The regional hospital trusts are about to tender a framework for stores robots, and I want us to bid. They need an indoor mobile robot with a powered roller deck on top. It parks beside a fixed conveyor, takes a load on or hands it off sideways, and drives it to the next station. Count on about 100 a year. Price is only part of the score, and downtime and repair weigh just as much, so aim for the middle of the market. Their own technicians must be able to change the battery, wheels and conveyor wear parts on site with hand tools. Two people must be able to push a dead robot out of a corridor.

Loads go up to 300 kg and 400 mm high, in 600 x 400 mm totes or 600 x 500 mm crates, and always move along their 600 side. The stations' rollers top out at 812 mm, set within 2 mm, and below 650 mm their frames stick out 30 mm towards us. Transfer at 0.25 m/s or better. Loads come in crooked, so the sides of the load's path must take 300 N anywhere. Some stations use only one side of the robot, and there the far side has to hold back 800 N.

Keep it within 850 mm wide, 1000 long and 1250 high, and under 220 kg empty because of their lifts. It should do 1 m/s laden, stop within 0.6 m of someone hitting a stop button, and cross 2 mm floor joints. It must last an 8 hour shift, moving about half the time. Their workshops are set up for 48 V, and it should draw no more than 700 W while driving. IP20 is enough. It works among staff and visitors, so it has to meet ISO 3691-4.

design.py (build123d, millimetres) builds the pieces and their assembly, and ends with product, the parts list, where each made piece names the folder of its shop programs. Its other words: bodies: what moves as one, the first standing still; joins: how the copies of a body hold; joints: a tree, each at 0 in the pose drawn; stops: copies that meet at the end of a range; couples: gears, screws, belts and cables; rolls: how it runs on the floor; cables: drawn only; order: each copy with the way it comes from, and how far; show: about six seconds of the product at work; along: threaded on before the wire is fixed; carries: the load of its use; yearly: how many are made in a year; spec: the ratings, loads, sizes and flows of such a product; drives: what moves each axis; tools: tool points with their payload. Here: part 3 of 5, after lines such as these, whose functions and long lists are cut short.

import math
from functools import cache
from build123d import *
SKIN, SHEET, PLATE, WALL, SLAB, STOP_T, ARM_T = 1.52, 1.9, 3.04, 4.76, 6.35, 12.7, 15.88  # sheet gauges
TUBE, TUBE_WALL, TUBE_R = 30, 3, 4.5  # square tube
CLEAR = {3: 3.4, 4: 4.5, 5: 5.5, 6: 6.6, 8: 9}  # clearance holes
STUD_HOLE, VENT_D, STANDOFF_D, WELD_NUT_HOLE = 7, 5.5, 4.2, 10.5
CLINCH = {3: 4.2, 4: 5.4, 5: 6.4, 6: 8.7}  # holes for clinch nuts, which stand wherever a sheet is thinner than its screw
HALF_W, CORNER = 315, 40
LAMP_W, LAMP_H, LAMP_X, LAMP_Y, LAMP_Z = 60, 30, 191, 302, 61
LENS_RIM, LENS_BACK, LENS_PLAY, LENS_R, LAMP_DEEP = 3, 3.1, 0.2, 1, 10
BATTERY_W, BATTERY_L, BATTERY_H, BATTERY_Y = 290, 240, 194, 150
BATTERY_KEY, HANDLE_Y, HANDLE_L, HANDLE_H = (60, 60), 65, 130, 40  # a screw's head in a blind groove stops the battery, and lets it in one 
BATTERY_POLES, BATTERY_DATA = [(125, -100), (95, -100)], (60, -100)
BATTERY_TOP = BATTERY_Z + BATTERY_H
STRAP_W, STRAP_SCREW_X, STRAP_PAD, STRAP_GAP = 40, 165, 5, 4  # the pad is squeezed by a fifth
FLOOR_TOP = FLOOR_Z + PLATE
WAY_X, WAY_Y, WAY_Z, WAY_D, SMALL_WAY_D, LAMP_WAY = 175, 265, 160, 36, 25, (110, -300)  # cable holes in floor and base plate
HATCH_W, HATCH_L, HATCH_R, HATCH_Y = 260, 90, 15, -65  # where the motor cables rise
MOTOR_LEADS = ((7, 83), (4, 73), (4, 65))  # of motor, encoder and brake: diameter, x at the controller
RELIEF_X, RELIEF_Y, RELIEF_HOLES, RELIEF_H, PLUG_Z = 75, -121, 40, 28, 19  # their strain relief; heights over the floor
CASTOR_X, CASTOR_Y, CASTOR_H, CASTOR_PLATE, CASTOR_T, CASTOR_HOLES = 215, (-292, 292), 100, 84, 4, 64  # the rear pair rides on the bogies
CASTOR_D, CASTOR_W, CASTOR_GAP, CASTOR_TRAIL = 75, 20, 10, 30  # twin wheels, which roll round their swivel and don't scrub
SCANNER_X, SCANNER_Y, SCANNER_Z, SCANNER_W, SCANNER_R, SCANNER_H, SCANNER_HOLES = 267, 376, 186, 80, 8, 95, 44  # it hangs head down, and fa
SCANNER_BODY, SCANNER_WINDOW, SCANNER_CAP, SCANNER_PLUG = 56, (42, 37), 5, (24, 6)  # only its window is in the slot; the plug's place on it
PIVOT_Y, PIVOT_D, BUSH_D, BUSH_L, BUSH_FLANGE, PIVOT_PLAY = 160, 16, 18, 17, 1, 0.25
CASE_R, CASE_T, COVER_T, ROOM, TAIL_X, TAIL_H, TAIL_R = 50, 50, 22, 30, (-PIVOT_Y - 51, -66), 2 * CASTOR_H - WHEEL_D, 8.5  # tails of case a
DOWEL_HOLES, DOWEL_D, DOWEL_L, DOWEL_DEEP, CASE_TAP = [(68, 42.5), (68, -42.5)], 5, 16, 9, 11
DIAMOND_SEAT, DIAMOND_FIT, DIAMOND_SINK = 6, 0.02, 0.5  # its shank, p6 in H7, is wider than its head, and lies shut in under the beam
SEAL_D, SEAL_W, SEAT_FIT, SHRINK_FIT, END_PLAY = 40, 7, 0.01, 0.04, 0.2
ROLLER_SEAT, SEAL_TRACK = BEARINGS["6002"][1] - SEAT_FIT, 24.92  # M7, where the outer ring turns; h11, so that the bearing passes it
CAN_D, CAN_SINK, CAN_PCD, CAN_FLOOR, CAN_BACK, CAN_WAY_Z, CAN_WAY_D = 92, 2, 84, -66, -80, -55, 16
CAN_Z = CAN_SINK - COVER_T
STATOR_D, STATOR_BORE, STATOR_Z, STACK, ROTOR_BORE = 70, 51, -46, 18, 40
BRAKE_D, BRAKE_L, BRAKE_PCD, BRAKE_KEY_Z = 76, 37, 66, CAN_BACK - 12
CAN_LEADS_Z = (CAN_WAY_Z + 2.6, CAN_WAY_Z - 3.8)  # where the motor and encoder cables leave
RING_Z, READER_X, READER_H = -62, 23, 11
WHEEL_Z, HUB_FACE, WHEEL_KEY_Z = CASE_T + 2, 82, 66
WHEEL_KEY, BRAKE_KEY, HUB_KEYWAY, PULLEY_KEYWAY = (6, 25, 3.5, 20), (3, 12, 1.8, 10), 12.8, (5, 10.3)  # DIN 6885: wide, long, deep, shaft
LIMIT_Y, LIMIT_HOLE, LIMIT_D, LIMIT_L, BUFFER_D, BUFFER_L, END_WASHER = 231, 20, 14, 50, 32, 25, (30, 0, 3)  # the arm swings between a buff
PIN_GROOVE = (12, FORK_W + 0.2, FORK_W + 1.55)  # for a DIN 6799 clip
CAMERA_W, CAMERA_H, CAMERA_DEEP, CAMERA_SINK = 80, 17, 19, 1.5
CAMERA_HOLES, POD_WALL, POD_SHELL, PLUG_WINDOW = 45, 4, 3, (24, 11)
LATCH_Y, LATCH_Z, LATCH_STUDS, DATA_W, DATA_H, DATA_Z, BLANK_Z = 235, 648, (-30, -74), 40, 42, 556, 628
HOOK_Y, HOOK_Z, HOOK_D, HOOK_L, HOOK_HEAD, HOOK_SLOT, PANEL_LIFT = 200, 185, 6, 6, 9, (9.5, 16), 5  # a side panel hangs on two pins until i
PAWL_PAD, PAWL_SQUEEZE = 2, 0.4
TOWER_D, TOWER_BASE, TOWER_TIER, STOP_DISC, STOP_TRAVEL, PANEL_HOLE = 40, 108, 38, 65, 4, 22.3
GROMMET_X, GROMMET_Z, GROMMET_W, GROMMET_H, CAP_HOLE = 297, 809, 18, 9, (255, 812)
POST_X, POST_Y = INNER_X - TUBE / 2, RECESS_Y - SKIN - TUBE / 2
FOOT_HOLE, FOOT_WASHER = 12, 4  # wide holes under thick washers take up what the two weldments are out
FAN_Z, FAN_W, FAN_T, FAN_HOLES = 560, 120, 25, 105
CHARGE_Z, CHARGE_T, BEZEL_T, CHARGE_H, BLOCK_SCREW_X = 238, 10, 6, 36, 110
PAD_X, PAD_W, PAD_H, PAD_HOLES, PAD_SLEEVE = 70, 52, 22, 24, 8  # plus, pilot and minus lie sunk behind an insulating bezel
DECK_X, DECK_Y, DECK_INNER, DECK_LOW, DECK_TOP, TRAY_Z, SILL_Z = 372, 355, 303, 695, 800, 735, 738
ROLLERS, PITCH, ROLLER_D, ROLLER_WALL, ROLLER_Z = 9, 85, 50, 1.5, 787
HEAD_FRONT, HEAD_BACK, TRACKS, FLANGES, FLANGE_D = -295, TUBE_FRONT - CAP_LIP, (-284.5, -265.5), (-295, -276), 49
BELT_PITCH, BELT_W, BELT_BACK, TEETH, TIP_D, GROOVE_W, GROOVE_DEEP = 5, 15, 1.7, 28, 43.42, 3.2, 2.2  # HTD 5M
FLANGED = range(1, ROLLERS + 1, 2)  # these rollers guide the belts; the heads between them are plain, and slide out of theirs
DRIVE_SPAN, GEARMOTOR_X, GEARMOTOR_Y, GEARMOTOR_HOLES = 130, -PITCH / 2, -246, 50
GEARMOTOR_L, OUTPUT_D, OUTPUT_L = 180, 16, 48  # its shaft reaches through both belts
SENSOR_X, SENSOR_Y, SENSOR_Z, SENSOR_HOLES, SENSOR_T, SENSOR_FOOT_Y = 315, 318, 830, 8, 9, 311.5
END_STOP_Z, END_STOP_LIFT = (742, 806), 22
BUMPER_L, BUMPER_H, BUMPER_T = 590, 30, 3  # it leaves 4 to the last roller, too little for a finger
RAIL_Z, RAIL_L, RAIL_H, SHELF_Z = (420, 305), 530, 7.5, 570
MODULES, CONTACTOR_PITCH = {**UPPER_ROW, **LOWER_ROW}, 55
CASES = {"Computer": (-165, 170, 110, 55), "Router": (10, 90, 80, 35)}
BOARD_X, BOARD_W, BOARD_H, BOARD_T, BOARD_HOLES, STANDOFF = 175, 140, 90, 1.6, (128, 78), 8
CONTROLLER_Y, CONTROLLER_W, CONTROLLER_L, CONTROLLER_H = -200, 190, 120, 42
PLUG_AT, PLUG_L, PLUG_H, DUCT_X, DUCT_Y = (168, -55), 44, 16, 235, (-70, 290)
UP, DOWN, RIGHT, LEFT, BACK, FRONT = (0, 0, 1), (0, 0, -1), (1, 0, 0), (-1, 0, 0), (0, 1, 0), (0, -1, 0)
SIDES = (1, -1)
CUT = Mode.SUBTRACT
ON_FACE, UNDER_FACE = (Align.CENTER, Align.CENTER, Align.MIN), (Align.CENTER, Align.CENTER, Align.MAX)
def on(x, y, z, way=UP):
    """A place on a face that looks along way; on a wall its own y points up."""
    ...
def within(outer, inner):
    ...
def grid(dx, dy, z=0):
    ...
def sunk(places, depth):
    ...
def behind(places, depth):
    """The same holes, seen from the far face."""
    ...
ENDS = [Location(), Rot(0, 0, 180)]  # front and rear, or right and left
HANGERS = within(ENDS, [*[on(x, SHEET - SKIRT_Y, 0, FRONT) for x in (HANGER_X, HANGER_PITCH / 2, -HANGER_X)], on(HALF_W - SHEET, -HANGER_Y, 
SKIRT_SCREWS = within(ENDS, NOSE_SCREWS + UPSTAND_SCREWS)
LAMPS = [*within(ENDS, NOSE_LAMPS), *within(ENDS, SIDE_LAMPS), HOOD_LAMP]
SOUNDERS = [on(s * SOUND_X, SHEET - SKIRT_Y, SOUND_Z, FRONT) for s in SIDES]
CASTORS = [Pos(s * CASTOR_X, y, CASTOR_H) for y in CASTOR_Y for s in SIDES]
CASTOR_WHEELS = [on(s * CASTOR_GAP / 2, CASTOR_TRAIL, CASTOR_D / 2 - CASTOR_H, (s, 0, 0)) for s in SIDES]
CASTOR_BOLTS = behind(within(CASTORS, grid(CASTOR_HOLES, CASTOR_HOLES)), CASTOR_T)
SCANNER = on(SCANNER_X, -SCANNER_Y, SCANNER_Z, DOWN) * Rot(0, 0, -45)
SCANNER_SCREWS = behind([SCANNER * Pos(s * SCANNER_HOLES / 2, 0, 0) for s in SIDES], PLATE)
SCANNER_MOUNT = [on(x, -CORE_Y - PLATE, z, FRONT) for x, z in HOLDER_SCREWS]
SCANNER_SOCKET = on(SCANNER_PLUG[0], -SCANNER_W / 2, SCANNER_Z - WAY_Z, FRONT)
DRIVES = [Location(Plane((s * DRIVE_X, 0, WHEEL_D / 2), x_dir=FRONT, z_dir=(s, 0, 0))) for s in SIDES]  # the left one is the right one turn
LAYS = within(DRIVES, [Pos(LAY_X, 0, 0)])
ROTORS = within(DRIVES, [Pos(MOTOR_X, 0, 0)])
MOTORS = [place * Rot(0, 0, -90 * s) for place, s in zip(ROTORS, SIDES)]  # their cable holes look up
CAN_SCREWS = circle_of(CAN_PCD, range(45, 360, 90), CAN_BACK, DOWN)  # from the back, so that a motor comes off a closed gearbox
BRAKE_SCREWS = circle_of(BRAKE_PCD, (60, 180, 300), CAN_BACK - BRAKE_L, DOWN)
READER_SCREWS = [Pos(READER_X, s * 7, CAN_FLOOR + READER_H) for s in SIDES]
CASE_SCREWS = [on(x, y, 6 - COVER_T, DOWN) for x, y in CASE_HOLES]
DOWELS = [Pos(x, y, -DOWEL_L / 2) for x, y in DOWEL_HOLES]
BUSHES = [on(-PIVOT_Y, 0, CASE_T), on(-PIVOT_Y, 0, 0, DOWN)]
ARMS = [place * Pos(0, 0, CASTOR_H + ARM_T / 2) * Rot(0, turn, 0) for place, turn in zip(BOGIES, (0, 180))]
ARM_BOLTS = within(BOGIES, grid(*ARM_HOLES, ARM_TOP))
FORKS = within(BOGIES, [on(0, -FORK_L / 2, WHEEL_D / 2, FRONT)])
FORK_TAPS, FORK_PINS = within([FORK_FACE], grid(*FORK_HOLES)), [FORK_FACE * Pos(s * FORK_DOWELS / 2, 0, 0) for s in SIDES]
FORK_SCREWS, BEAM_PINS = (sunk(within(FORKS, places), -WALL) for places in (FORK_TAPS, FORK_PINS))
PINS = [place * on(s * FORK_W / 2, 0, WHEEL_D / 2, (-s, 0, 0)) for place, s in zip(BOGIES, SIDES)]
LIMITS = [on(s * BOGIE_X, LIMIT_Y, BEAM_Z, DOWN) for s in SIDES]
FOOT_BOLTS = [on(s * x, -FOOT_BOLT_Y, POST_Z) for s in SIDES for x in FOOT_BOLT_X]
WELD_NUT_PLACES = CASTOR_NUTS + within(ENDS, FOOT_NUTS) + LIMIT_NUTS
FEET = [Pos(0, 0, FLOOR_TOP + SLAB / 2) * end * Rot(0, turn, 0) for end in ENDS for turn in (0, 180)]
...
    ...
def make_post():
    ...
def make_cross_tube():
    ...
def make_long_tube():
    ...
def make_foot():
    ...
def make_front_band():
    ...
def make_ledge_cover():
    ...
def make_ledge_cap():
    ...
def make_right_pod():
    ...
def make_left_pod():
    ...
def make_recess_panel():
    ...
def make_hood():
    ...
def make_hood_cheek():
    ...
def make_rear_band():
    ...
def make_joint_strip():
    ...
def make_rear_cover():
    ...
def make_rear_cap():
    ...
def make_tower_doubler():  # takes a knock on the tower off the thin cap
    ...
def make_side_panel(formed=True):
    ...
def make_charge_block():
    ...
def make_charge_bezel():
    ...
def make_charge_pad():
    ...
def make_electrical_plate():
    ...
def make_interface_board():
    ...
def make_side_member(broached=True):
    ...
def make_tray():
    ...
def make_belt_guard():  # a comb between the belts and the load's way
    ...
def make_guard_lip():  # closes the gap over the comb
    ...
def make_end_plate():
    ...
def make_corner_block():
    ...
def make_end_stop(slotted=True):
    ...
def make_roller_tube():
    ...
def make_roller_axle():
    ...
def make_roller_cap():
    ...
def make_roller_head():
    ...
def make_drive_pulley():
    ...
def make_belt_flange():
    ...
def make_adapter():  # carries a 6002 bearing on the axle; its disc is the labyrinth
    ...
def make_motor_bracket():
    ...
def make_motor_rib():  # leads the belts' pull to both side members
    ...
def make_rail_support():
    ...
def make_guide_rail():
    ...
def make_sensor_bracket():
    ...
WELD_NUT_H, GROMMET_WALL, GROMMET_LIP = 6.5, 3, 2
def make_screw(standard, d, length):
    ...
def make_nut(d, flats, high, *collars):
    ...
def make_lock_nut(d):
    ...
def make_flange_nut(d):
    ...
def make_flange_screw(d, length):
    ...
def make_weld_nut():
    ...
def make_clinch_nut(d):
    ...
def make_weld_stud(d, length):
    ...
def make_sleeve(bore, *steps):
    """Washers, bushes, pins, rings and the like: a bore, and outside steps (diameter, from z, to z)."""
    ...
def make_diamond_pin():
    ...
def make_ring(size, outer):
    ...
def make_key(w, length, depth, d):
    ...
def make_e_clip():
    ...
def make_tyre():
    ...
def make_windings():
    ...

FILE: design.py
def make_encoder_reader():
    with BuildPart() as reader:
        block(16.6, READER_X + 5, -11, 11, CAN_FLOOR, CAN_FLOOR + READER_H)
        holes(CLEAR[3], READER_SCREWS)
    return reader.part


def make_brake_body():
    with BuildPart() as body:
        barrel(BRAKE_D, CAN_BACK - 5, CAN_BACK)  # friction flange
        barrel(BRAKE_D - 1, CAN_BACK - 14.7, CAN_BACK - 10.7)  # armature
        barrel(BRAKE_D, CAN_BACK - BRAKE_L, CAN_BACK - 14.7)  # coil
        with Locations(*BRAKE_SCREWS):
            Cylinder(3.5, BRAKE_L, align=UNDER_FACE)
        barrel(19, CAN_BACK - BRAKE_L, CAN_BACK, CUT)
        holes(4.3, BRAKE_SCREWS, BRAKE_L)
    return body.part


def make_brake_disc():
    with BuildPart() as disc:
        barrel(57, CAN_BACK - 10.6, CAN_BACK - 5.1)
        barrel(18, CAN_BACK - 19, CAN_BACK - 5.1)
        barrel(10, CAN_BACK - 19, CAN_BACK, CUT)
        block(0, 6.4, -1.5, 1.5, CAN_BACK - 19, CAN_BACK, CUT)
    return disc.part


def make_castor_plate():
    with BuildPart() as plate:
        with BuildSketch():
            RectangleRounded(CASTOR_PLATE, CASTOR_PLATE, 8)
        extrude(amount=-CASTOR_T)
        holes(CLEAR[8], grid(CASTOR_HOLES, CASTOR_HOLES))
        barrel(52, -12.9, -CASTOR_T)  # ball race
        barrel(12, -17.1, -12.9)  # king pin
        barrel(18, -19, -17.1)
    return plate.part


def make_castor_fork():
    with BuildPart() as fork:
        barrel(60, -17, -13)
        barrel(12.1, -17, -13, CUT)
        with BuildSketch(Plane.YZ):  # one leg, between the wheels
            low = CASTOR_D / 2 - CASTOR_H - 10
            Polygon((10, -17), (10, -40), (CASTOR_TRAIL - 10, low), (CASTOR_TRAIL + 10, low), (CASTOR_TRAIL + 10, -50), (29, -17), align=None)
        extrude(amount=CASTOR_GAP / 2 - 0.2, both=True)
        with Locations(*CASTOR_WHEELS):
            barrel(12, -1, CASTOR_W - 3.8)
            barrel(18, CASTOR_W - 3.8, CASTOR_W - 1)
    return fork.part


def make_castor_wheel():
    with BuildPart() as wheel:
        barrel(CASTOR_D, 0, CASTOR_W)
        fillet(wheel.edges().filter_by(GeomType.CIRCLE), 3)
        barrel(24, CASTOR_W - 4, CASTOR_W, CUT)
        barrel(12.1, 0, CASTOR_W, CUT)
    return wheel.part


@cache
def make_belt(span, angle):
    """A belt whose span lies at that angle to the pulleys' x; its teeth lie in their grooves."""
    pitch_r, land = TEETH * BELT_PITCH / (2 * math.pi), TIP_D / 2 + 0.01
    wrap, first = math.pi * pitch_r, (angle + 90) % (360 / TEETH) * TEETH / 360 * BELT_PITCH
    teeth = []
    for k in range(round(2 * (span + wrap) / BELT_PITCH)):
        far, s = divmod(k * BELT_PITCH - first, span + wrap)
        turn = max(s - span, 0) / pitch_r
        place = Pos(min(s, span) - span / 2 + land * math.sin(turn), -land * math.cos(turn)) * Rot(0, 0, math.degrees(turn) + 90)
        teeth.append(Pos(span / 2, 0) * Rot(0, 0, 180 * far) * place * Pos(0.4, 0))
    with BuildPart() as belt:
        with BuildSketch():
            with Locations((span / 2, 0)):
                SlotCenterToCenter(span, 2 * (land + BELT_BACK))
                SlotCenterToCenter(span, 2 * land, mode=CUT)
            with Locations(*teeth):
                Circle(1.45)
        extrude(amount=BELT_W / 2, both=True)
    return belt.part


def make_gearmotor_case():
    with BuildPart() as case:
        with BuildSketch():
            RectangleRounded(66, 66, 6)
        extrude(amount=-52)
        barrel(40, 0, 2.5)
        barrel(62, -125, -52)
        barrel(58, -165, -125)  # brake
        barrel(54, -GEARMOTOR_L, -165)  # Hall sensors
        barrel(20.1, -30, 2.5, CUT)
        holes(5, grid(GEARMOTOR_HOLES, GEARMOTOR_HOLES), 14)
    return case.part


def make_gearmotor_shaft():
    with BuildPart() as shaft:
        barrel(20, -29.9, GEARMOTOR_Y - HEAD_BACK - SHEET)  # the pulley is drawn up against this collar
        barrel(OUTPUT_D, 0, OUTPUT_L)
        block(0, PULLEY_KEYWAY[1] - 0.3, -PULLEY_KEYWAY[0] / 2, PULLEY_KEYWAY[0] / 2, 12, OUTPUT_L - 4)  # its key
        holes(5, [Pos(0, 0, OUTPUT_L)], 12.5)
    return shaft.part


# ================================================================ bought: controls, sensors and electrics
def make_stop_body():
    with BuildPart() as body:
        barrel(30, 1.5, 14)
        fillet(body.edges().sort_by(Axis.Z)[-1], 1.2)
        barrel(22, -13, 1.5)
        barrel(21.2, 8 - STOP_TRAVEL, 14, CUT)
    return body.part

def make_stop_head():
    with BuildPart() as head:
        with BuildSketch(Plane.XZ):
            with BuildLine():
                Polyline((0, 31), (0, 8), (10.5, 8), (10.5, 14 + STOP_TRAVEL), (19, 21), (20, 23), (20, 27))
                ThreePointArc((20, 27), (11, 30), (0, 31))
            make_face()
        revolve(axis=Axis.Z)
    return head.part


@cache
def make_contact_block():
    """With the ring that clamps a 22 mm control in its panel."""
    with BuildPart() as contacts:
        barrel(30, -13 + SKIN, 0)
        block(-15, 15, -19, 19, -45, -13 + SKIN)
        block(-0.3, 0.3, -19, 19, -45, -20, CUT)
        barrel(22, -14 + SKIN, 0, CUT)
    return contacts.part


def make_key_switch():
    with BuildPart() as switch:
        barrel(30, 0, 11)
        barrel(25, 9, 11, CUT)
        barrel(22, -13, 0)
        with Locations(Rot(0, 0, -45) * Pos(0, 0, 9)):  # the key
            Box(20, 4.5, 20, align=ON_FACE)
    return switch.part


@cache
def make_flat_button():
    with BuildPart() as button:
        barrel(26, 0, 3.5)
        chamfer(button.edges().sort_by(Axis.Z)[-1], 1.5)
        barrel(18.6, 2.5, 3.5, CUT)
        barrel(18, 2.5, 3.2)
        barrel(22, -32, 0)
    return button.part


def make_tower_base():
    with BuildPart() as base:
        barrel(TOWER_D, 0, TOWER_BASE)
        barrel(TOWER_D + 1, 0, 9)
        barrel(22, -16, 0)
    return base.part


def make_tower_lens(top=False):
    with BuildPart() as lens:
        barrel(TOWER_D, 0, TOWER_TIER)
        barrel(TOWER_D - 4, 2, TOWER_TIER - 2, CUT)
        chamfer(lens.faces().sort_by(Axis.Z)[-1].edges(), 0.6)
        if top:
            barrel(TOWER_D, TOWER_TIER, TOWER_TIER + 9)
            fillet(lens.faces().sort_by(Axis.Z)[-1].edges(), 2)
            holes(8, [Pos(0, 0, TOWER_TIER + 9)], 2)  # the screw that draws the tiers together
        with BuildSketch(Plane.XY.offset(4)):  # flutes
            with PolarLocations(TOWER_D / 2 + 1.5, 24):
                Circle(2)
        extrude(amount=TOWER_TIER - 8, mode=CUT)
    return lens.part


def make_antenna():
    with BuildPart() as antenna:
        barrel(10, 0, 32)
        fillet(antenna.edges().sort_by(Axis.Z)[-1], 1.5)
        barrel(6.35, -12, 0)
        with Locations(Pos(0, 0, 21) * Rot(-81, 0, 0)):  # the whip, folded back
            Cone(4.8, 3.4, 104, align=ON_FACE)
            with Locations((0, 0, 104)):
                Sphere(3.4)
    return antenna.part


def make_scanner():
    with BuildPart() as scanner:
        with BuildSketch() as plan:  # round in front, square behind
            Circle(SCANNER_W / 2)
            Rectangle(SCANNER_W, SCANNER_W / 2, align=(Align.CENTER, Align.MAX))
            fillet(plan.vertices().group_by(Axis.Y)[0], SCANNER_R)
        extrude(amount=SCANNER_BODY)
        with Locations((0, 0, SCANNER_BODY)):
            Cone(SCANNER_WINDOW[0] / 2, SCANNER_WINDOW[1] / 2, SCANNER_H - SCANNER_BODY - SCANNER_CAP, align=ON_FACE)
        barrel(SCANNER_WINDOW[1] + 1, SCANNER_H - SCANNER_CAP, SCANNER_H)  # the window's cap
        fillet(scanner.faces().sort_by(Axis.Z)[-1].edges(), 2)
        with Locations(SCANNER_SOCKET):
            Cylinder(6, SCANNER_PLUG[1], align=ON_FACE)
        holes(5, [on(s * SCANNER_HOLES / 2, 0, 0, DOWN) for s in SIDES], 8)
    return scanner.part


def make_camera():
    with BuildPart() as camera:
        with BuildSketch():
            SlotOverall(CAMERA_W, CAMERA_H)
        extrude(amount=-CAMERA_DEEP)
        holes(9, [Pos(s * 31, 0, 0) for s in SIDES], 0.6)  # lenses
        with BuildSketch():  # windows of projector and colour camera
            for x, w in ((-12, 20), (17, 11)):
                with Locations((x, 0)):
                    RectangleRounded(w, 11, 3)
        extrude(amount=-0.6, mode=CUT)
        holes(3, [on(s * CAMERA_HOLES / 2, 0, -CAMERA_DEEP, DOWN) for s in SIDES], 6)
        with BuildSketch(Plane.XY.offset(-CAMERA_DEEP)):  # USB-C socket
            SlotOverall(8.4, 2.6)
        extrude(amount=6.2, mode=CUT)
    return camera.part


@cache
def make_sensor():
    with BuildPart() as sensor:
        block(-7.5, 7.5, -10, 10, 0, SENSOR_T)
        holes(3.2, SENSOR_SCREWS)
        holes(4, [Pos(-3, 5, SENSOR_T)], 0.5)  # lens
    return sensor.part


def make_data_unit():
    with BuildPart() as unit:
        with BuildSketch():
            RectangleRounded(DATA_W, DATA_H, 3)
        extrude(amount=2)
        block(2.2 - DATA_W / 2, DATA_W / 2 - 2.2, 2.2 - DATA_H / 2, DATA_H / 2 - 2.2, -22, 0)
        with BuildSketch(Plane.XZ):  # barbs that snap behind the panel
            Polygon(*[(s * x, z) for s in SIDES for x, z in ((DATA_W / 2 - 1.5, -SKIN), (DATA_W / 2 - 2.3, -6))[::s]], align=None)
        extrude(amount=5, both=True)
    return unit.part


@cache
def make_grommet():
    with BuildPart() as grommet:
        Box(GROMMET_W, GROMMET_H, SKIN, align=UNDER_FACE)
        with Locations((0, 0, 0.5), (0, 0, -SKIN - 0.5)):
            Box(GROMMET_W + 2, GROMMET_H + 2, 1)
        Cylinder(1.5, 10, mode=CUT)
    return grommet.part


def make_round_grommet(hole, t):
    return make_sleeve(hole - 2 * GROMMET_WALL, (hole + 4, 0, GROMMET_LIP), (hole, -t, 0), (hole + 4, -t - GROMMET_LIP, -t))


def make_base_grommet():  # the plate is too thick for a second lip; it sits tight in its hole
    return make_sleeve(SMALL_WAY_D - 2 * GROMMET_WALL, (SMALL_WAY_D + 4, 0, GROMMET_LIP), (SMALL_WAY_D + 0.5, -8, 0))


def make_edge_trim():
    rim = lambda out, mode=Mode.ADD: RectangleRounded(HATCH_W + 2 * out, HATCH_L + 2 * out, HATCH_R + out, mode=mode)
    with BuildPart() as trim:
        for out, z0, z1 in ((4, 0, GROMMET_LIP), (0, -PLATE, 0), (4, -PLATE - GROMMET_LIP, -PLATE)):
            with BuildSketch(Plane.XY.offset(z0)):
                rim(out)
                rim(-GROMMET_LIP, CUT)
            extrude(amount=z1 - z0)
    return trim.part


def make_motor_grommet():
    with BuildPart() as plug:
        with Locations(CAN_WAY * Pos(0, 0, -0.8)):
            Cylinder(CAN_WAY_D / 2 + 0.6, 9, align=UNDER_FACE)  # its wall is squeezed by nearly a quarter
        for (d, _), z in zip(MOTOR_LEADS, CAN_LEADS_Z):
            holes(d, [on(CAN_D / 2, 0, z, RIGHT)])
    return plug.part


def make_strain_relief():
    with BuildPart() as relief:
        Box(RELIEF_HOLES + 10, 10, RELIEF_H, align=ON_FACE)
        holes(CLEAR[4], [Pos(s * RELIEF_HOLES / 2, 0, RELIEF_H) for s in SIDES], RELIEF_H)
        for d, x in MOTOR_LEADS:
            holes(d, [on(x - RELIEF_X, 5, PLUG_Z, BACK)])
    return relief.part


@cache
def make_strip(length, w, t):
    with BuildPart() as strip:
        Box(length, w, t, align=UNDER_FACE)
    return strip.part


def make_latch_body():
    with BuildPart() as body:
        with BuildSketch():
            with Locations((0, -22)):
                RectangleRounded(38, 124, 3)
        extrude(amount=2)
        with BuildSketch(Plane.YZ):  # release button
            Polygon((-72, 2), (-59, 2), (-59, 5), (-70, 10), align=None)
        extrude(amount=10, both=True)
        barrel(18, -24, 0)
        barrel(8.1, -24, 2, CUT)
        with Locations(*[(0, y) for y in LATCH_STUDS]):
            Cylinder(2, 9, align=UNDER_FACE)
    return body.part


PAWL_Z = PAWL_SQUEEZE - SKIN - TUBE - PAWL_PAD


def make_latch_lever():
    with BuildPart() as lever:
        with BuildSketch(Plane.YZ):  # it slopes down at its head
            Polygon((-57, 2.1), (9, 2.1), (9, 5), (-5, 9), (-57, 9), align=None)
        extrude(amount=10, both=True)
        chamfer(lever.edges().filter_by(Axis.Y).group_by(Axis.Z)[-1], 1.5)
        barrel(8, PAWL_Z, 2.1)
        barrel(14, PAWL_Z, -24.1)
        block(-9, 9, -9, 28, PAWL_Z - 3, PAWL_Z)  # the pawl lies behind the frame's tube
    return lever.part


def make_latch_pad():
    with BuildPart() as pad:
        block(-8, 8, 19, 28, PAWL_Z, PAWL_Z + PAWL_PAD)
    return pad.part


@cache
def make_pad(w, h, deep):
    """A small potted unit that is bonded on by its face."""
    with BuildPart() as unit:
        Box(w, h, deep, align=UNDER_FACE)
        chamfer(unit.faces().sort_by(Axis.Z)[0].edges(), 1.5)
    return unit.part


def make_fan():
    with BuildPart() as fan:
        with BuildSketch():
            RectangleRounded(FAN_W, FAN_W, 6)
            Circle(FAN_W / 2 - 3, mode=CUT)
            Circle(22)
            with PolarLocations(40, 7):
                Rectangle(40, 9, rotation=25)
            with Locations(*grid(FAN_HOLES, FAN_HOLES)):
                Circle(CLEAR[4] / 2, mode=CUT)
        extrude(amount=FAN_T)
        with BuildSketch(Plane.XY.offset(FAN_T)):  # its finger guard
            for r in range(FAN_W // 2, 10, -8):
                Circle(r)
                Circle(r - 1.6, mode=CUT)
            with PolarLocations(FAN_W / 4 - 1, 4):
                Rectangle(FAN_W / 2, 2)
        extrude(amount=1.6)
    return fan.part


def make_battery():
    with BuildPart() as battery:
        Box(BATTERY_W, BATTERY_L, BATTERY_H, align=ON_FACE)
        fillet(battery.edges().filter_by(Axis.Z), 6)
        chamfer(battery.faces().sort_by(Axis.Z)[-1].edges() + battery.faces().sort_by(Axis.Z)[0].edges(), 2)
        with BuildSketch(*[Plane.XZ.offset(s * HANDLE_Y) for s in SIDES]):  # two handles
            with Locations((0, BATTERY_H)):
                RectangleRounded(HANDLE_L, 2 * HANDLE_H, 16)
                RectangleRounded(HANDLE_L - 20, 2 * HANDLE_H - 20, 6, mode=CUT)
        extrude(amount=8, both=True)
        x, y = BATTERY_KEY
        block(-BATTERY_W / 2, x + 4.5, y - 6, y + 6, 0, 6, CUT)
        with Locations(*[(x, y, BATTERY_H) for x, y in (*BATTERY_POLES, BATTERY_DATA)]):
            Cylinder(8, 10, align=ON_FACE)  # terminals and data socket
    return battery.part


def make_plug_half(fixed):
    with BuildPart() as half:  # two poles, 50 A
        block(-18, 18, 0, -PLUG_L if fixed else PLUG_L, 0, PLUG_H)
        block(-15, 15, 0, -9, 3, PLUG_H - 3, CUT if fixed else Mode.ADD)
        if fixed:
            holes(CLEAR[3], [PLUG.inverse() * place for place in PLUG_SCREWS])
    return half.part


def make_din_rail():
    with BuildPart() as rail:  # EN 60715, 35 x 7.5
        with BuildSketch(Plane.YZ):
            half = [(13.5, 0), (13.5, RAIL_H - 1), (17.5, RAIL_H - 1), (17.5, RAIL_H), (12.5, RAIL_H), (12.5, 1)]
            Polygon(*half, *[(-y, z) for y, z in half[::-1]], align=None)
        extrude(amount=RAIL_L / 2, both=True)
        holes(CLEAR[4], RAIL_HOLES)
    return rail.part


@cache
def make_module(name):
    x, w, h, deep = MODULES[name]
    with BuildPart() as module:
        block(-w / 2, w / 2, -h / 2, h / 2, 4, deep - 8)
        for s in SIDES:  # two rows of plugs
            block(2 - w / 2, w / 2 - 2, s * (h / 2 - 4), s * (h / 2 - 18), deep - 8, deep)
        with BuildSketch(Plane.YZ):  # it snaps over the rail's lips
            half = [(18.2, 4), (16.9, RAIL_H - 1), (17.5, RAIL_H - 1), (17.5, RAIL_H)]
            Polygon(*half, *[(-y, z) for y, z in half[::-1]], align=None)
        extrude(amount=w, both=True, mode=CUT)
    return module.part


def make_case(name):
    x, w, h, deep = CASES[name]
    with BuildPart() as case:
        block(-w / 2 - 12, w / 2 + 12, 6 - h / 2, h / 2 - 6, 0, 2)
        block(-w / 2, w / 2, -h / 2, h / 2, 0, deep - 6)
        block(4 - w / 2, w / 2 - 4, 4 - h / 2, 20 - h / 2, deep - 6, deep)  # sockets
        with Locations((0, 12, deep - 6)):
            with GridLocations(10, 0, w // 10 - 1, 1):
                Box(3, h - 32, 6, align=ON_FACE)  # fins
        holes(CLEAR[4], grid(w + 12, h - 30, 2))
    return case.part


def make_motor_controller():
    with BuildPart() as case:
        Box(CONTROLLER_W + 30, CONTROLLER_L, 4, align=ON_FACE)
        Box(CONTROLLER_W, CONTROLLER_L, CONTROLLER_H - 8, align=ON_FACE)
        with Locations((0, 0, CONTROLLER_H - 8)):
            with GridLocations(12, 0, 15, 1):
                Box(3, CONTROLLER_L, 8, align=ON_FACE)  # fins
        block(6 - CONTROLLER_W / 2, CONTROLLER_W / 2 - 6, 0, CONTROLLER_L / 2 + 8, 8, 30)  # plugs
        holes(CLEAR[5], [CONTROLLER.inverse() * place for place in CONTROLLER_SCREWS])
    return case.part


def make_duct():
    with BuildPart() as duct:
        block(-30, 30, *DUCT_Y, 0, 40)
        block(-28, 28, *DUCT_Y, 2, 40, CUT)
        holes(CLEAR[4], [Pos(0, place.position.Y, 2) for place in DUCT_SCREWS[:2]])
    return duct.part


def copies(piece, places, *inner):
    """The piece at each place, or at each inner place within each."""
    return [place * piece for place in (within(places, inner) if inner else places)]


if __name__ == "__main__":
    assembly = Compound(children=[
        *copies(make_base_plate(), ENDS),  # Base plate
        *copies(make_side_wall(), ENDS),  # Side wall
        *copies(make_end_wall(), ENDS),  # End wall
        make_bogie_beam(),  # Bogie beam-1
        *copies(make_castor_seat(), CASTORS[:2]),  # Castor seat
        *copies(make_skirt_hanger(), HANGERS),  # Skirt hanger
        *copies(make_side_skirt(), ENDS),  # Side skirt
        *copies(make_end_skirt(), ENDS),  # End skirt
        *copies(make_screw("ISO7380", 4, 6), SKIRT_SCREWS),  # Skirt screw
        *copies(make_lamp_window(), LAMPS),  # Lamp window
        *copies(make_pad(LAMP_W + 4, LAMP_H, LAMP_DEEP), sunk(LAMPS, LENS_BACK)),  # Lamp
        *copies(make_pad(54, 28, 14), SOUNDERS),  # Sounder
        *copies(make_castor_plate(), CASTORS),  # Castor plate
        *copies(make_castor_fork(), CASTORS),  # Castor fork
        *copies(make_castor_wheel(), CASTORS, *CASTOR_WHEELS),  # Castor wheel
        *copies(make_screw("ISO4762", 8, 20), CASTOR_BOLTS),  # Castor bolt
        *copies(make_weld_nut(), WELD_NUT_PLACES),  # Weld nut
        BASE_WAY * make_base_grommet(),  # Base grommet-1
        *copies(make_scanner_bracket(), ENDS),  # Scanner bracket
        *copies(make_scanner(), ENDS, SCANNER),  # Scanner
        *copies(make_screw("ISO7380", 5, 10), ENDS, *SCANNER_SCREWS),  # Scanner screw
        *copies(make_screw("ISO4762", 5, 8), ENDS, *SCANNER_MOUNT),  # Scanner bracket screw
        # drives
        *copies(make_gear_case(), DRIVES),  # Gear case
        *copies(make_gear_cover(), DRIVES),  # Gear cover
        *copies(make_screw("ISO4762", 5, 25), DRIVES, *CASE_SCREWS),  # Gear cover screw
        *copies(make_sleeve(0, (DOWEL_D, 0, DOWEL_L)), DRIVES, *DOWELS),  # Dowel
        *copies(make_axle(), DRIVES),  # Axle
        *copies(make_output_gear(), DRIVES),  # Output gear
        *copies(make_ring("6005", False), DRIVES, Pos(0, 0, ROOM)),  # Axle bearing inner
        *copies(make_ring("6005", True), DRIVES, Pos(0, 0, ROOM)),  # Axle bearing outer
        *copies(make_ring("6002", False), DRIVES, on(0, 0, 0, DOWN)),  # Tail bearing inner
        *copies(make_ring("6002", True), DRIVES, on(0, 0, 0, DOWN)),  # Tail bearing outer
        *copies(make_sleeve(SEAL_TRACK, (SEAL_D, CASE_T - SEAL_W, CASE_T)), DRIVES),  # Shaft seal
        *copies(make_layshaft(), LAYS),  # Layshaft
        *copies(make_first_gear(), LAYS),  # First gear
        *copies(make_ring("6001", False), LAYS, on(0, 0, 0, DOWN), Pos(0, 0, ROOM)),  # Layshaft bearing inner
        *copies(make_ring("6001", True), LAYS, on(0, 0, 0, DOWN), Pos(0, 0, ROOM)),  # Layshaft bearing outer
        *copies(make_motor_can(), MOTORS),  # Motor can
        *copies(make_motor_grommet(), MOTORS),  # Motor grommet
        *copies(make_screw("ISO4762", 4, 70), ROTORS, *CAN_SCREWS),  # Motor can screw
        *copies(make_sleeve(STATOR_BORE, (STATOR_D, STATOR_Z, STATOR_Z + STACK)), MOTORS),  # Stator
        *copies(make_windings(), MOTORS),  # Stator windings
        *copies(make_motor_shaft(), ROTORS),  # Motor shaft
        *copies(make_sleeve(ROTOR_BORE, (STATOR_BORE - 1.2, STATOR_Z - 2, STATOR_Z + STACK + 2)), ROTORS),  # Rotor
        *copies(make_ring("6804", False), ROTORS, Pos(0, 0, CAN_Z)),  # Motor front bearing inner
        *copies(make_ring("6804", True), ROTORS, Pos(0, 0, CAN_Z)),  # Motor front bearing outer
        *copies(make_ring("6001", False), ROTORS, on(0, 0, CAN_FLOOR, DOWN)),  # Motor rear bearing inner
        *copies(make_ring("6001", True), ROTORS, on(0, 0, CAN_FLOOR, DOWN)),  # Motor rear bearing outer
        *copies(make_sleeve(15, (32, RING_Z, RING_Z + 8)), ROTORS),  # Encoder ring
        *copies(make_encoder_reader(), MOTORS),  # Encoder reader
        *copies(make_screw("ISO4762", 3, 16), MOTORS, *READER_SCREWS),  # Encoder screw
        *copies(make_brake_body(), MOTORS),  # Brake body
        *copies(make_brake_disc(), ROTORS),  # Brake disc
        *copies(make_key(*BRAKE_KEY), ROTORS, Pos(0, 0, BRAKE_KEY_Z)),  # Brake key
        *copies(make_screw("ISO4762", 4, 45), MOTORS, *BRAKE_SCREWS),  # Brake screw
        *copies(make_wheel_hub(), DRIVES),  # Wheel hub
        *copies(make_tyre(), DRIVES),  # Tyre
        *copies(make_key(*WHEEL_KEY), DRIVES, Pos(0, 0, WHEEL_KEY_Z)),  # Wheel key
        *copies(make_sleeve(8.4, END_WASHER), DRIVES, Pos(0, 0, HUB_FACE)),  # Wheel washer
        *copies(make_screw("ISO4762", 8, 16), DRIVES, Pos(0, 0, HUB_FACE + 3)),  # Wheel screw
        *copies(make_sleeve(PIVOT_D + 0.02, (BUSH_D, BUSH_FLANGE - BUSH_L, 0), (24, 0, BUSH_FLANGE)), DRIVES, *BUSHES),  # Pivot bush
        *copies(make_pivot_pin(), PINS),  # Pivot pin
        *copies(make_e_clip(), PINS, Pos(0, 0, PIN_GROOVE[1] + 0.02) * Rot(0, 0, 90)),  # Pivot clip
        *copies(make_bogie_arm(), ARMS),  # Bogie arm
        *copies(make_screw("ISO4762", 8, 80), ARM_BOLTS),  # Bogie bolt
        *copies(make_flange_nut(8), behind(ARM_BOLTS, ARM_T + TAIL_H)),  # Bogie nut
        *copies(make_pivot_block(), FORKS),  # Pivot block
        *copies(make_sleeve(0, (DOWEL_D, 0, DOWEL_L)), FORKS, *sunk(FORK_PINS[:1], DOWEL_L / 2)),  # Pivot dowel
        *copies(make_diamond_pin(), FORKS, *sunk(FORK_PINS[1:], DOWEL_L / 2 + DIAMOND_SINK)),  # Diamond pin
        *copies(make_screw("ISO4762", 8, 20), FORK_SCREWS),  # Pivot block screw
        *copies(make_sleeve(LIMIT_D - 0.3, (BUFFER_D, 0, BUFFER_L)), LIMITS),  # Buffer
        *copies(make_sleeve(8.4, (LIMIT_D, 0, LIMIT_L)), LIMITS),  # Droop sleeve
        *copies(make_sleeve(8.4, END_WASHER), LIMITS, Pos(0, 0, LIMIT_L)),  # Droop washer
        *copies(make_screw("ISO4762", 8, 70), LIMITS, Pos(0, 0, LIMIT_L + END_WASHER[2])),  # Droop screw
        # cabinet
        make_floor(),  # Floor-1
        *copies(make_round_grommet(WAY_D, PLATE), FLOOR_WAYS),  # Floor grommet
        HATCH * make_edge_trim(),  # Edge trim-1
        *copies(make_clinch_nut(3), TRAY_NUTS),  # Clinch nut M3
        *copies(make_clinch_nut(4), FLOOR_NUTS[4] + RACK_NUTS + within(ENDS, MEMBER_NUTS)),  # Clinch nut M4
        *copies(make_clinch_nut(5), FLOOR_NUTS[5] + CRADLE_NUTS[5] + within(ENDS, GUIDE_NUTS)),  # Clinch nut M5
        *copies(make_clinch_nut(6), CRADLE_NUTS[6]),  # Clinch nut M6
        *copies(make_foot(), FEET),  # Foot
        *copies(make_post(), POSTS),  # Post
        *copies(make_cross_tube(), ENDS, Pos(0, -POST_Y, DECK_LOW - TUBE / 2)),  # Cross tube
        *copies(make_long_tube(), ENDS, Pos(POST_X, 0, DECK_LOW - TUBE / 2)),  # Long tube
        *copies(make_sleeve(8.4, (21, 0, FOOT_WASHER)), ENDS, *FOOT_BOLTS),  # Foot washer
        *copies(make_screw("ISO4762", 8, 30), ENDS, *sunk(FOOT_BOLTS, -FOOT_WASHER)),  # Foot bolt
        make_front_band(),  # Front band-1
        *copies(make_screw("ISO7380", 4, 8), BAND_SCREWS),  # Front band screw
        make_ledge_cover(),  # Ledge cover-1
        *copies(make_ledge_cap(), LEDGE_CAPS),  # Ledge cap
        *copies(make_screw("ISO7380", 4, 8), LEDGE_SCREWS),  # Ledge screw
        make_right_pod(),  # Right pod-1
        make_left_pod(),  # Left pod-1
        *copies(make_screw("TAPPING", 3.5, 13), POD_SCREWS),  # Pod screw
        *copies(make_camera(), CAMERAS),  # Camera
        *copies(make_screw("ISO4762", 3, 8), CAMERA_SCREWS),  # Camera screw
        make_recess_panel(),  # Recess panel-1
        *copies(make_weld_stud(5, 40), STUDS),  # Panel stud
        *copies(make_flange_nut(5), STUDS, Pos(0, 0, TUBE)),  # Panel nut
        make_hood(),  # Hood-1
        *copies(make_hood_cheek(), [Pos(s * (HALF_W - SKIN / 2), 0, 0) for s in SIDES]),  # Hood cheek
        ENDS[1] * make_rear_band(),  # Rear band-1
        ENDS[1] * make_joint_strip(),  # Joint strip-1
        *copies(make_screw("ISO7380", 4, 8), REAR_BAND_SCREWS),  # Rear band screw
        ENDS[1] * make_rear_cover(),  # Rear cover-1
        ENDS[1] * make_rear_cap(),  # Rear cap-1
        TOWER * Pos(0, 0, -SKIN - PLATE) * make_tower_doubler(),  # Tower doubler-1
        *copies(make_screw("ISO7380", 4, 6), REAR_SCREWS),  # Rear cover screw
        *copies(make_side_panel(), ENDS),  # Side panel
        *copies(make_screw("ISO7380", 4, 8), ENDS, *PANEL_SCREWS),  # Side panel screw
        *copies(make_lamp_window(), ENDS, BLANK),  # Blank window
        *copies(make_data_unit(), ENDS, DATA_UNIT),  # Data unit
        *copies(make_latch_body(), ENDS, *LATCHES),  # Latch body
        *copies(make_latch_lever(), ENDS, *LATCHES),  # Latch lever
        *copies(make_latch_pad(), ENDS, *LATCHES),  # Latch pad
        *copies(make_lock_nut(4), ENDS, *LATCH_NUTS),  # Latch nut
        *copies(make_sleeve(0, (HOOK_D, 0, HOOK_L), (HOOK_HEAD, HOOK_L, HOOK_L + 2)), ENDS, *HOOKS),  # Panel pin
        *copies(make_weld_stud(4, 10), BOND_STUDS),  # Bonding stud
        *copies(make_flange_nut(4), BOND_STUDS, Pos(0, 0, 1)),  # Bonding nut
        *copies(make_screw("ISO7380", 4, 6), BOND_SCREWS),  # Bonding screw
        CHARGE_BLOCK * make_charge_block(),  # Charge block-1
        BEZEL * make_charge_bezel(),  # Charge bezel-1
        *copies(make_screw("ISO7380", 5, 25), BLOCK_SCREWS),  # Charge block screw
        *copies(make_lock_nut(5), behind(BLOCK_SCREWS, CHARGE_T + BEZEL_T + SKIN)),  # Charge block nut
        *copies(make_charge_pad(), PADS),  # Charge pad
        *copies(make_sleeve(5.3, (PAD_SLEEVE, 0, CHARGE_T)), sunk(PAD_SCREWS, CHARGE_T + WALL)),  # Charge pad sleeve
        *copies(make_screw("ISO10642", 5, 25), PAD_SCREWS),  # Charge pad screw
        *copies(make_flange_nut(5), behind(PAD_SCREWS, CHARGE_T + WALL)),  # Charge pad nut
        # deck
        *copies(make_side_member(), ENDS),  # Side member
        make_tray(),  # Tray-1
        SENSOR_WAY * make_round_grommet(SMALL_WAY_D, SHEET),  # Tray grommet-1
        make_belt_guard(),  # Belt guard-1
        *copies(make_screw("ISO4762", 8, 20), ENDS, *DECK_BOLTS),  # Deck bolt
        *copies(make_lock_nut(8), ENDS, *behind(DECK_BOLTS, TUBE_WALL + PLATE)),  # Deck nut
        *copies(make_end_plate(), ENDS),  # End plate
        *copies(make_corner_block(), CORNER_BLOCKS),  # Corner block
        *copies(make_screw("ISO10642", 3, 12), ENDS, *CAP_SCREWS),  # Corner block screw
        *copies(make_screw("ISO7380", 5, 12), END_SCREWS[:2]),  # End plate screw
        make_end_stop(),  # End stop-1
        on(-DECK_X, 0, END_STOP_Z[1] - BUMPER_H / 2, LEFT) * make_strip(BUMPER_L, BUMPER_H, BUMPER_T),  # Bumper strip-1

        *copies(make_flange_screw(5, 30), END_SCREWS[2:]),  # End stop screw
        *copies(make_roller_tube(), ROLLER_AXES),  # Roller tube
        *copies(make_roller_axle(), ROLLER_AXES),  # Roller axle
        *copies(make_roller_cap(), ROLLER_AXES, *ROLLER_CAPS),  # Roller cap
        *copies(make_roller_head(), ROLLER_AXES),  # Roller head
        *copies(make_belt_flange(), [*[ROLLER_AXES[k - 1] for k in FLANGED], PULLEY_AXIS], *[Pos(0, 0, z) for z in FLANGES]),  # Belt flange
        PULLEY_AXIS * Pos(0, 0, HEAD_BACK) * make_belt_flange(),  # Belt flange-13
        *copies(make_ring("6002", False), ROLLER_AXES, *behind(ROLLER_BEARINGS, 0)),  # Roller bearing inner
        *copies(make_ring("6002", True), ROLLER_AXES, *behind(ROLLER_BEARINGS, 0)),  # Roller bearing outer
        *copies(make_adapter(), ROLLER_AXES, *ROLLER_BEARINGS),  # Adapter
        *copies(make_screw("ISO4762", 3, 8), ROLLER_AXES, *KEEPERS),  # Axle screw
        *copies(make_belt(PITCH, 0), ROLLER_BELTS),  # Roller belt
        *copies(make_belt(DRIVE_SPAN, -DRIVE_ANGLE), DRIVE_BELTS),  # Drive belt
        make_motor_bracket(),  # Motor bracket-1
        *copies(make_motor_rib(), RIBS),  # Motor rib
        GEARMOTOR * make_gearmotor_case(),  # Gear motor-1
        GEARMOTOR * make_gearmotor_shaft(),  # Gear motor shaft-1
        *copies(make_screw("ISO4762", 5, 16), GEARMOTOR_SCREWS),  # Gear motor screw
        PULLEY_AXIS * make_drive_pulley(),  # Drive pulley-1
        PULLEY_END * make_sleeve(5.3, (22, 0, 2)),  # Pulley washer-1
        PULLEY_END * Pos(0, 0, 2) * make_screw("ISO4762", 5, 12),  # Pulley screw-1
        *copies(make_rail_support(), ENDS),  # Rail support
        *copies(make_screw("ISO7380", 4, 10), ENDS, *SUPPORT_SCREWS),  # Rail support screw
        make_guard_lip(),  # Guard lip-1
        *copies(make_guide_rail(), ENDS),  # Guide rail
        *copies(make_screw("ISO7380", 5, 12), ENDS, *GUIDE_SCREWS),  # Guide screw
        *copies(make_sensor_bracket(), SENSOR_BRACKETS),  # Sensor bracket
        *copies(make_screw("ISO7380", 3, 6), SENSOR_BRACKETS, *SENSOR_FEET),  # Sensor bracket screw
        *copies(make_sensor(), SENSORS),  # Load sensor
        *copies(make_screw("ISO7380", 3, 12), SENSORS, *SENSOR_SCREWS),  # Load sensor screw
        *copies(make_grommet(), GROMMETS),  # Grommet
        # controls and electrics
        *copies(make_sleeve(PANEL_HOLE, (STOP_DISC, 0, 1.5)), STOPS),  # Stop disc
        *copies(make_stop_body(), STOPS),  # Stop body
        *copies(make_stop_head(), STOPS),  # Stop head
        *copies(make_contact_block(), sunk(STOPS, SKIN)),  # Stop contacts
        KEY_SWITCH * make_key_switch(),  # Key switch-1
        KEY_SWITCH * Pos(0, 0, -SKIN) * make_contact_block(),  # Key switch contacts-1
        BUTTON * make_flat_button(),  # Reset button-1
        RELEASE * make_flat_button(),  # Release button-1
        *copies(make_nut(22, 25, 4), behind([BUTTON], SKIN) + behind([TOWER], SKIN + PLATE) + behind([RELEASE], SKIN)),  # Ring nut
        TOWER * make_tower_base(),  # Tower base-1
        TOWER * Pos(0, 0, TOWER_BASE) * make_tower_lens(),  # Tower green-1
        TOWER * Pos(0, 0, TOWER_BASE + TOWER_TIER) * make_tower_lens(),  # Tower amber-1
        TOWER * Pos(0, 0, TOWER_BASE + 2 * TOWER_TIER) * make_tower_lens(top=True),  # Tower red-1
        *copies(make_antenna(), ANTENNAS),  # Antenna
        *copies(make_nut(6.35, 8, 2), behind(ANTENNAS, SKIN)),  # Antenna nut
        FAN * make_fan(),  # Fan-1
        *copies(make_screw("ISO7380", 4, 35), FAN_SCREWS),  # Fan screw
        *copies(make_lock_nut(4), behind(FAN_SCREWS, SKIN + FAN_T)),  # Fan nut
        make_battery_tray(),  # Battery tray-1
        *copies(make_screw("ISO7380", 5, 10), CRADLE_SCREWS),  # Battery tray screw
        KEY_SCREW * make_screw("ISO4762", 5, 8),  # Battery key-1
        BATTERY * make_battery(),  # Battery-1
        make_battery_strap(),  # Battery strap-1
        Pos(0, BATTERY_Y, BATTERY_TOP + STRAP_GAP) * make_strip(BATTERY_W - 30, STRAP_W, STRAP_PAD),  # Strap pad-1
        *copies(make_screw("ISO7380", 6, 10), STRAP_SCREWS),  # Strap screw
        PLUG * make_plug_half(True),  # Battery socket-1
        PLUG * make_plug_half(False),  # Battery plug-1
        *copies(make_screw("ISO4762", 3, 20), PLUG_SCREWS),  # Socket screw
        CONTROLLER * make_motor_controller(),  # Motor controller-1
        *copies(make_screw("ISO4762", 5, 10), CONTROLLER_SCREWS),  # Motor controller screw
        *copies(make_strain_relief(), RELIEFS),  # Strain relief
        *copies(make_screw("ISO7380", 4, 35), RELIEF_SCREWS),  # Strain relief screw
        *copies(make_duct(), [Pos(s * DUCT_X, 0, FLOOR_TOP) for s in SIDES]),  # Cable duct
        *copies(make_screw("ISO7380", 4, 8), DUCT_SCREWS),  # Duct screw
        make_electrical_plate(),  # Electrical plate-1
        *copies(make_weld_stud(5, 12), RACK_STUDS),  # Electrical plate stud
        *copies(make_flange_nut(5), RACK_STUDS, Pos(0, 0, SHEET)),  # Electrical plate nut
        *copies(make_din_rail(), RAILS),  # DIN rail
        *copies(make_screw("ISO7380", 4, 6), RAIL_SCREWS),  # DIN rail screw
        ON_RAIL["Breaker"] * make_module("Breaker"),  # Breaker-1
        *copies(make_module("Contactor"), CONTACTORS),  # Contactor
        ON_RAIL["Fuse block"] * make_module("Fuse block"),  # Fuse block-1
        ON_RAIL["Converter"] * make_module("Converter"),  # Converter-1
        ON_RAIL["Terminal strip"] * make_module("Terminal strip"),  # Terminal strip-1
        ON_RAIL["Safety controller"] * make_module("Safety controller"),  # Safety controller-1
        ON_RAIL["IO module"] * make_module("IO module"),  # IO module-1
        ON_RAIL["Conveyor driver"] * make_module("Conveyor driver"),  # Conveyor driver-1
        ON_RAIL["Main contactor"] * make_module("Main contactor"),  # Main contactor-1
        ON_RAIL["Charge contactor"] * make_module("Charge contactor"),  # Charge contactor-1
        ON_RAIL["Precharge resistor"] * make_module("Precharge resistor"),  # Precharge resistor-1
        ON_RAIL["Braking resistor"] * make_module("Braking resistor"),  # Braking resistor-1
        ON_RAIL["Release battery"] * make_module("Release battery"),  # Release battery-1
        ON_SHELF["Computer"] * make_case("Computer"),  # Computer-1
        ON_SHELF["Router"] * make_case("Router"),  # Router-1
        *copies(make_screw("ISO7380", 4, 6), UNIT_SCREWS),  # Unit screw
        *copies(make_sleeve(3, (STANDOFF_D, 0, STANDOFF)), sunk(BOARD_SCREWS, BOARD_T + STANDOFF)),  # Standoff
        BOARD * make_interface_board(),  # Interface board-1
        *copies(make_screw("ISO7380", 3, 6), BOARD_SCREWS),  # Board screw
    ])


# ================================================================ product
BLUE, WHITE = "#17407e paint", "#e9e9ec paint"
DC01, S235, ALLOY, GEAR_STEEL, STAINLESS, TURNING_STEEL = "steel DC01", "mild steel S235", "aluminium 6061-T6", "alloy steel 42CrMo4", "stainless steel 304", "free-cutting steel 11SMnPb30"


def made(material, finish, *names):
    return {name: {"folder": name.lower().replace(" ", "_"), "material": material, "finish": finish} for name in names}


def standard(size, *names, **more):
    return {name: {"bought": size, **more} for name in names}


def unit(name, material, finish, grams, *threads, **more):
    return {"bought": name, "material": material, "finish": finish, "grams": grams, "threads": [t for group in threads for t in group], **more}


def tapped(d, pitch, places, depth, male=False):
    """Threads that run down from each place."""
    return [{"male": male, "d": d, "pitch": pitch, "from": tuple(place.position), "to": tuple((place * Pos(0, 0, -depth)).position)} for place in places]


def bearing(size, *names):
    return standard("BEARING " + size, *[f"{name} {ring}" for name in names for ring in ("inner", "outer")])


MOTOR = "brushless kit motor 48 V 310 W, stator 70 x 18, 1.25 N m, with Hall sensors"
BRAKE = "power-off holding brake 24 V 15 W, 1.3 N m, for a 10 mm shaft"
ENCODER = "magnetic encoder ring and reader 32, bore 15, 4096 counts"
CASTOR = "twin-wheel swivel castor, top plate 84 x 84, 100 high, wheels 75 x 20 polyurethane, 200 kg"
GEAR_MOTOR = "brushless gear motor 48 V 100 W, planetary gearbox 25:1 for 1200 N radial load, 115 rpm, 7 N m, Hall sensors, power-off brake 0.5 N m"
STOP = "low emergency stop switch, 40 mm mushroom, for a 22 mm hole, 2 NC"
KEY = "key-operated on/off switch for a 22 mm hole, 60 V DC 1 A"
SIGNAL = "LED signal tower 40 mm, 3 colours, 24 V 3 W"
LATCH = "lever panel latch 38 x 124 with release button, grip 31, padded pawl"
POWER_PLUG = "two-pole battery connector 50 A, keyed"
ORIGIN = [Location()]

PIECES = {
    **made(S235, BLUE, "Base plate", "Side wall", "End wall", "Bogie beam", "Castor seat", "Skirt hanger"),
    **made(DC01, BLUE, "Side skirt", "End skirt"),
    **made(S235, WHITE, "Floor", "Foot", "Post", "Cross tube", "Long tube", "Joint strip", "Tower doubler", "Side member", "Belt guard", "Sensor bracket",
           "Motor bracket", "Motor rib"),
    **made(DC01, WHITE, "Front band", "Ledge cover", "Ledge cap", "Recess panel", "Hood", "Hood cheek", "Rear band", "Rear cover", "Rear cap", "Side panel",
           "Tray", "End plate"),
    **made("resin", WHITE, "Right pod", "Left pod"),
    **made("acrylic", "#ffffff plastic", "Lamp window"),
    "Blank window": {"folder": "lamp_window", "material": "acrylic", "finish": "#e9e9ec plastic"},
    **made(STAINLESS, "stainless steel", "Rail support", "Guard lip", "Guide rail"),
    **made(STAINLESS, "chrome", "Roller tube"),  # polished to a mirror, not plated
    **made(ALLOY, "aluminium", "Gear case", "Gear cover", "Motor can", "Wheel hub", "Pivot block", "Corner block", "Roller cap", "End stop"),
    **made("aluminium 6063-T6", "aluminium", "Roller head", "Drive pulley"),
    **made("aluminium 5052-H32", "aluminium", "Belt flange"),
    **made(GEAR_STEEL, "steel", "Axle", "Output gear", "Layshaft", "First gear", "Motor shaft"),
    **made("steel C45", "blackened steel", "Pivot pin"),
    **made(TURNING_STEEL, "zinc steel", "Roller axle"),
    **made(S235, "zinc steel", "Bogie arm", "Scanner bracket"),
    **made("galvanised steel DX51D", "zinc steel", "Electrical plate", "Battery tray", "Battery strap"),
    **made("acetal (POM)", "black plastic", "Adapter", "Charge block", "Charge bezel"),
    **made("copper", "nickel", "Charge pad"),
    **made("FR4", "green", "Interface board"),
    # Screws in tapped holes, weld nuts and clinch nuts go in with medium threadlocker, but for those of the side panels, rails and end stop,
    # which are undone in use, and the bonding screws; it stands under no join
    **standard("ISO7380 M4x6", "Skirt screw", "DIN rail screw", "Unit screw", "Bonding screw", finish="zinc steel"),
    **standard("ISO7380 M4x6", "Rear cover screw", finish="blackened steel"),
    **standard("ISO7380 M4x8", "Front band screw", "Ledge screw", "Rear band screw", "Side panel screw", finish="blackened steel"),
    **standard("ISO7380 M3x6", "Sensor bracket screw", "Board screw", finish="zinc steel"),
    **standard("ISO7380 M3x12", "Load sensor screw", finish="zinc steel"),
    **standard("ISO7380 M4x8", "Duct screw", finish="zinc steel"),
    **standard("ISO7380 M4x10", "Rail support screw", finish="zinc steel"),
    **standard("ISO7380 M4x35", "Fan screw", "Strain relief screw", finish="zinc steel"),
    **standard("ISO7380 M5x10", "Scanner screw", "Battery tray screw", finish="zinc steel"),
    **standard("ISO7380 M5x12", "End plate screw", "Guide screw", finish="zinc steel"),
    **standard("ISO7380 M5x25", "Charge block screw"),
    **standard("ISO7380 M6x10", "Strap screw"),
    **standard("ISO4762 M3x8", "Camera screw", "Axle screw"),
    **standard("ISO4762 M3x16", "Encoder screw"),
    **standard("ISO4762 M3x20", "Socket screw"),
    **standard("ISO4762 M4x45", "Brake screw"),
    **standard("ISO4762 M4x70", "Motor can screw"),
    **standard("ISO4762 M5x8", "Scanner bracket screw", "Battery key"),
    **standard("ISO4762 M5x10", "Motor controller screw"),
    **standard("ISO4762 M5x12", "Pulley screw"),
    **standard("ISO4762 M5x16", "Gear motor screw"),
    **standard("ISO4762 M5x25", "Gear cover screw"),
    **standard("ISO4762 M8x16", "Wheel screw"),
    **standard("ISO4762 M8x20", "Castor bolt", "Deck bolt", "Pivot block screw"),
    **standard("ISO4762 M8x30", "Foot bolt"),
    **standard("ISO4762 M8x70", "Droop screw"),
    **standard("ISO4762 M8x80", "Bogie bolt"),
    **standard("ISO10642 M3x12", "Corner block screw", finish="zinc steel"),
    **standard("ISO10642 M5x25", "Charge pad screw"),
    **standard("TAPPING 3.5x13", "Pod screw"),
    **standard("ISO10511 M4", "Latch nut", "Fan nut"),
    **standard("ISO7040 M5", "Charge block nut"),
    **standard("ISO7040 M8", "Deck nut"),
    **standard("ISO2338 5x16", "Dowel", "Pivot dowel"),
    **standard("DIN6799 12", "Pivot clip"),
    **{f"Clinch nut M{d}": {"bought": f"CLINCH M{d}"} for d in CLINCH},
    **standard("STANDOFF M3x8", "Standoff"),
    # All bearings are sealed and greased for life; the gears run in grease, and the case's joint is closed with liquid gasket
    **bearing("6005", "Axle bearing"),
    **bearing("6002", "Tail bearing", "Roller bearing"),
    **bearing("6001", "Layshaft bearing", "Motor rear bearing"),
    **bearing("6804", "Motor front bearing"),
    "Shaft seal": unit("lip seal for a 25 mm shaft, 40 x 7, NBR", "rubber NBR", "black rubber", 9),
    "Diamond pin": unit("diamond locating pin, head 5 g6 x 8, shank 6 p6 x 8, hardened", "steel", "steel", 2.5),
    "Wheel key": unit("parallel key DIN 6885 A 6 x 6 x 25", "steel C45", "steel", 7),
    "Brake key": unit("parallel key DIN 6885 A 3 x 3 x 12", "steel C45", "steel", 1),
    **{name: unit("shaft end washer 8.4 x 30 x 3", "steel", "zinc steel", 15) for name in ("Wheel washer", "Droop washer")},
    "Pulley washer": unit("shaft end washer 5.3 x 22 x 2", "steel", "zinc steel", 6),
    "Foot washer": unit("thick washer DIN 7349, 8.4 x 21 x 4", "steel", "zinc steel", 9),
    "Pivot bush": unit("flanged composite bush 16 x 18 x 17, flange 24", "bronze and PTFE on steel", "bronze", 8),
    "Droop sleeve": unit("steel spacer 14 x 8.4 x 50", "steel", "zinc steel", 39),
    "Charge pad sleeve": unit("brass spacer 8 x 5.3 x 10", "brass", "nickel", 2.4),
    "Buffer": unit("hollow rubber buffer 32 x 14 x 25", "rubber", "black rubber", 19),
    "Bogie nut": unit("serrated flange nut M8, class 8, DIN 6923", "steel", "zinc steel", 7, tapped(8, 1.25, [Pos(0, 0, 8)], 8)),
    "End stop screw": unit("serrated flange screw M5 x 30, class 8.8, DIN 6921", "steel", "zinc steel", 7, tapped(5, 0.8, ORIGIN, 30, True)),
    "Panel pin": unit("headed weld pin 6 x 6, head 9", "steel", "steel", 2.3),
    "Tyre": unit("press-on tyre 150 x 42, bore 120, polyurethane on a steel band, 400 kg", "polyurethane", "#c8742a plastic", 690),
    "Panel stud": unit("weld stud M5 x 40, ISO 13918 PT, steel 4.8", "steel", "copper", 6, tapped(5, 0.8, [Pos(0, 0, 40)], 38, True)),
    "Electrical plate stud": unit("weld stud M5 x 12, ISO 13918 PT, steel 4.8", "steel", "copper", 1.6, tapped(5, 0.8, [Pos(0, 0, 12)], 10.5, True)),
    **{name: unit("serrated flange nut M5, class 8, DIN 6923", "steel", "zinc steel", 2.1, tapped(5, 0.8, [Pos(0, 0, 5)], 5)) for name in ("Panel nut", "Electrical plate nut", "Charge pad nut")},
    "Bonding nut": unit("serrated flange nut M4, class 8", "steel", "zinc steel", 1.5, tapped(4, 0.7, [Pos(0, 0, 4.6)], 4.6)),
    "Weld nut": unit("hexagon weld nut M8, DIN 929, unplated", "steel", "steel", 6, tapped(8, 1.25, [Pos(0, 0, WELD_NUT_H)], WELD_NUT_H + 0.9)),
    **{f"{name} grommet": unit(f"rubber grommet for a {hole} mm hole, {hole} x {hole - 2 * GROMMET_WALL}, {t:.0f} mm panel", "rubber", "black rubber", grams)
       for name, hole, t, grams in (("Floor", WAY_D, PLATE, 4), ("Tray", SMALL_WAY_D, SHEET, 2))},
    "Base grommet": unit("push-in rubber cable sleeve for a 25 mm hole, 25 x 19 x 8", "rubber", "black rubber", 3),
    "Motor grommet": unit("rubber sealing insert 16 for two cables, 7 and 4", "rubber", "black rubber", 1),
    "Edge trim": unit("rubber edge trim for 3 mm sheet, cut to length", "rubber", "black rubber", 28),
    "Strain relief": unit("strain relief block, split, for three cables", "pa6", "black plastic", 14),
    "Strap pad": unit("self-adhesive rubber strip 260 x 40 x 5", "rubber", "black rubber", 60),
    "Bumper strip": unit("self-adhesive polyurethane strip 590 x 30 x 3", "polyurethane", "#e9e9ec plastic", 62),
    "Bonding stud": unit("weld stud M4 x 10, ISO 13918 PT, steel 4.8", "steel", "copper", 1, tapped(4, 0.7, [Pos(0, 0, 10)], 9, True)),
    "Stator": unit(MOTOR, "laminated silicon steel", "steel", 164),
    "Stator windings": unit(MOTOR, "copper, potted", "copper", 110),
    "Rotor": unit(MOTOR, "steel ring with neodymium magnets", "nickel", 113),
    "Brake body": unit(BRAKE, "mild steel S235", "zinc steel", 764),
    "Brake disc": unit(BRAKE, "steel hub, aluminium disc with linings", "black linings", 53),
    "Encoder ring": unit(ENCODER, "steel", "steel", 36),
    "Encoder reader": unit(ENCODER, "pa6", "black plastic", 6),
    "Castor plate": unit(CASTOR, "zinc steel", "zinc steel", 360),
    "Castor fork": unit(CASTOR, "zinc steel", "zinc steel", 230),
    "Castor wheel": unit(CASTOR, "polyurethane", "#c8742a plastic", 170),
    "Roller belt": unit("timing belt round-tooth 5 mm, 15 wide, endless, 310 long, 62 teeth", "rubber", "black rubber", 17, flexible=True),
    "Drive belt": unit("timing belt round-tooth 5 mm, 15 wide, endless, 400 long, 80 teeth", "rubber", "black rubber", 22, flexible=True),
    "Gear motor": unit(GEAR_MOTOR, "aluminium", "black paint", 2400, tapped(5, 0.8, grid(GEARMOTOR_HOLES, GEARMOTOR_HOLES), 14)),
    "Gear motor shaft": unit(GEAR_MOTOR, "steel", "steel", 155, tapped(5, 0.8, [Pos(0, 0, OUTPUT_L)], 12.5)),
    "Lamp": unit("LED lamp module 24 V 1 W, 64 x 30, with two sockets", "pc", "white plastic", 20),
    "Sounder": unit("enclosed sounder 24 V 1 W, 54 x 28", "abs", "white plastic", 22),
    "Scanner": unit("safety laser scanner 80 x 80 x 95, PL d, 270 degrees, 3 m fields, contour detection, two pairs of OSSD outputs, 24 V 6 W", "aluminium", "black plastic", 500,
                    tapped(5, 0.8, [on(s * SCANNER_HOLES / 2, 0, 0, DOWN) for s in SIDES], 8)),
    "Camera": unit("stereo depth camera, USB 5 V 3 W", "aluminium", "black plastic", 70, tapped(3, 0.5, [on(s * CAMERA_HOLES / 2, 0, -CAMERA_DEEP, DOWN) for s in SIDES], 6)),
    "Load sensor": unit("miniature photoelectric sensor 24 V 0.5 W", "pbt", "grey plastic", 5),
    "Data unit": unit("optical data unit, 8 bit, 24 V 1 W, snap-in", "pc", "black plastic", 35),
    "Grommet": unit("rectangular rubber grommet 18 x 9", "rubber", "black rubber", 1),
    "Latch body": unit(LATCH, "zinc", "#b4b6b9 paint", 110, tapped(4, 0.7, [Pos(0, y, 0) for y in LATCH_STUDS], 9, True)),
    "Latch lever": unit(LATCH, "zinc", "chrome", 80),
    "Latch pad": unit(LATCH, "rubber", "black rubber", 0.4),
    "Stop disc": unit("legend disc 65 mm for a stop button", "abs", "#e0a010 plastic", 5),
    "Stop body": unit(STOP, "pa6", "black plastic", 14, tapped(22, 1.5, ORIGIN, 13, True)),
    "Stop head": unit(STOP, "pa6", "red plastic", 14),
    "Stop contacts": unit(STOP, "pa6", "grey plastic", 32, tapped(22, 1.5, ORIGIN, 12)),
    "Key switch": unit(KEY, "zinc", "chrome", 55, tapped(22, 1.5, ORIGIN, 13, True)),
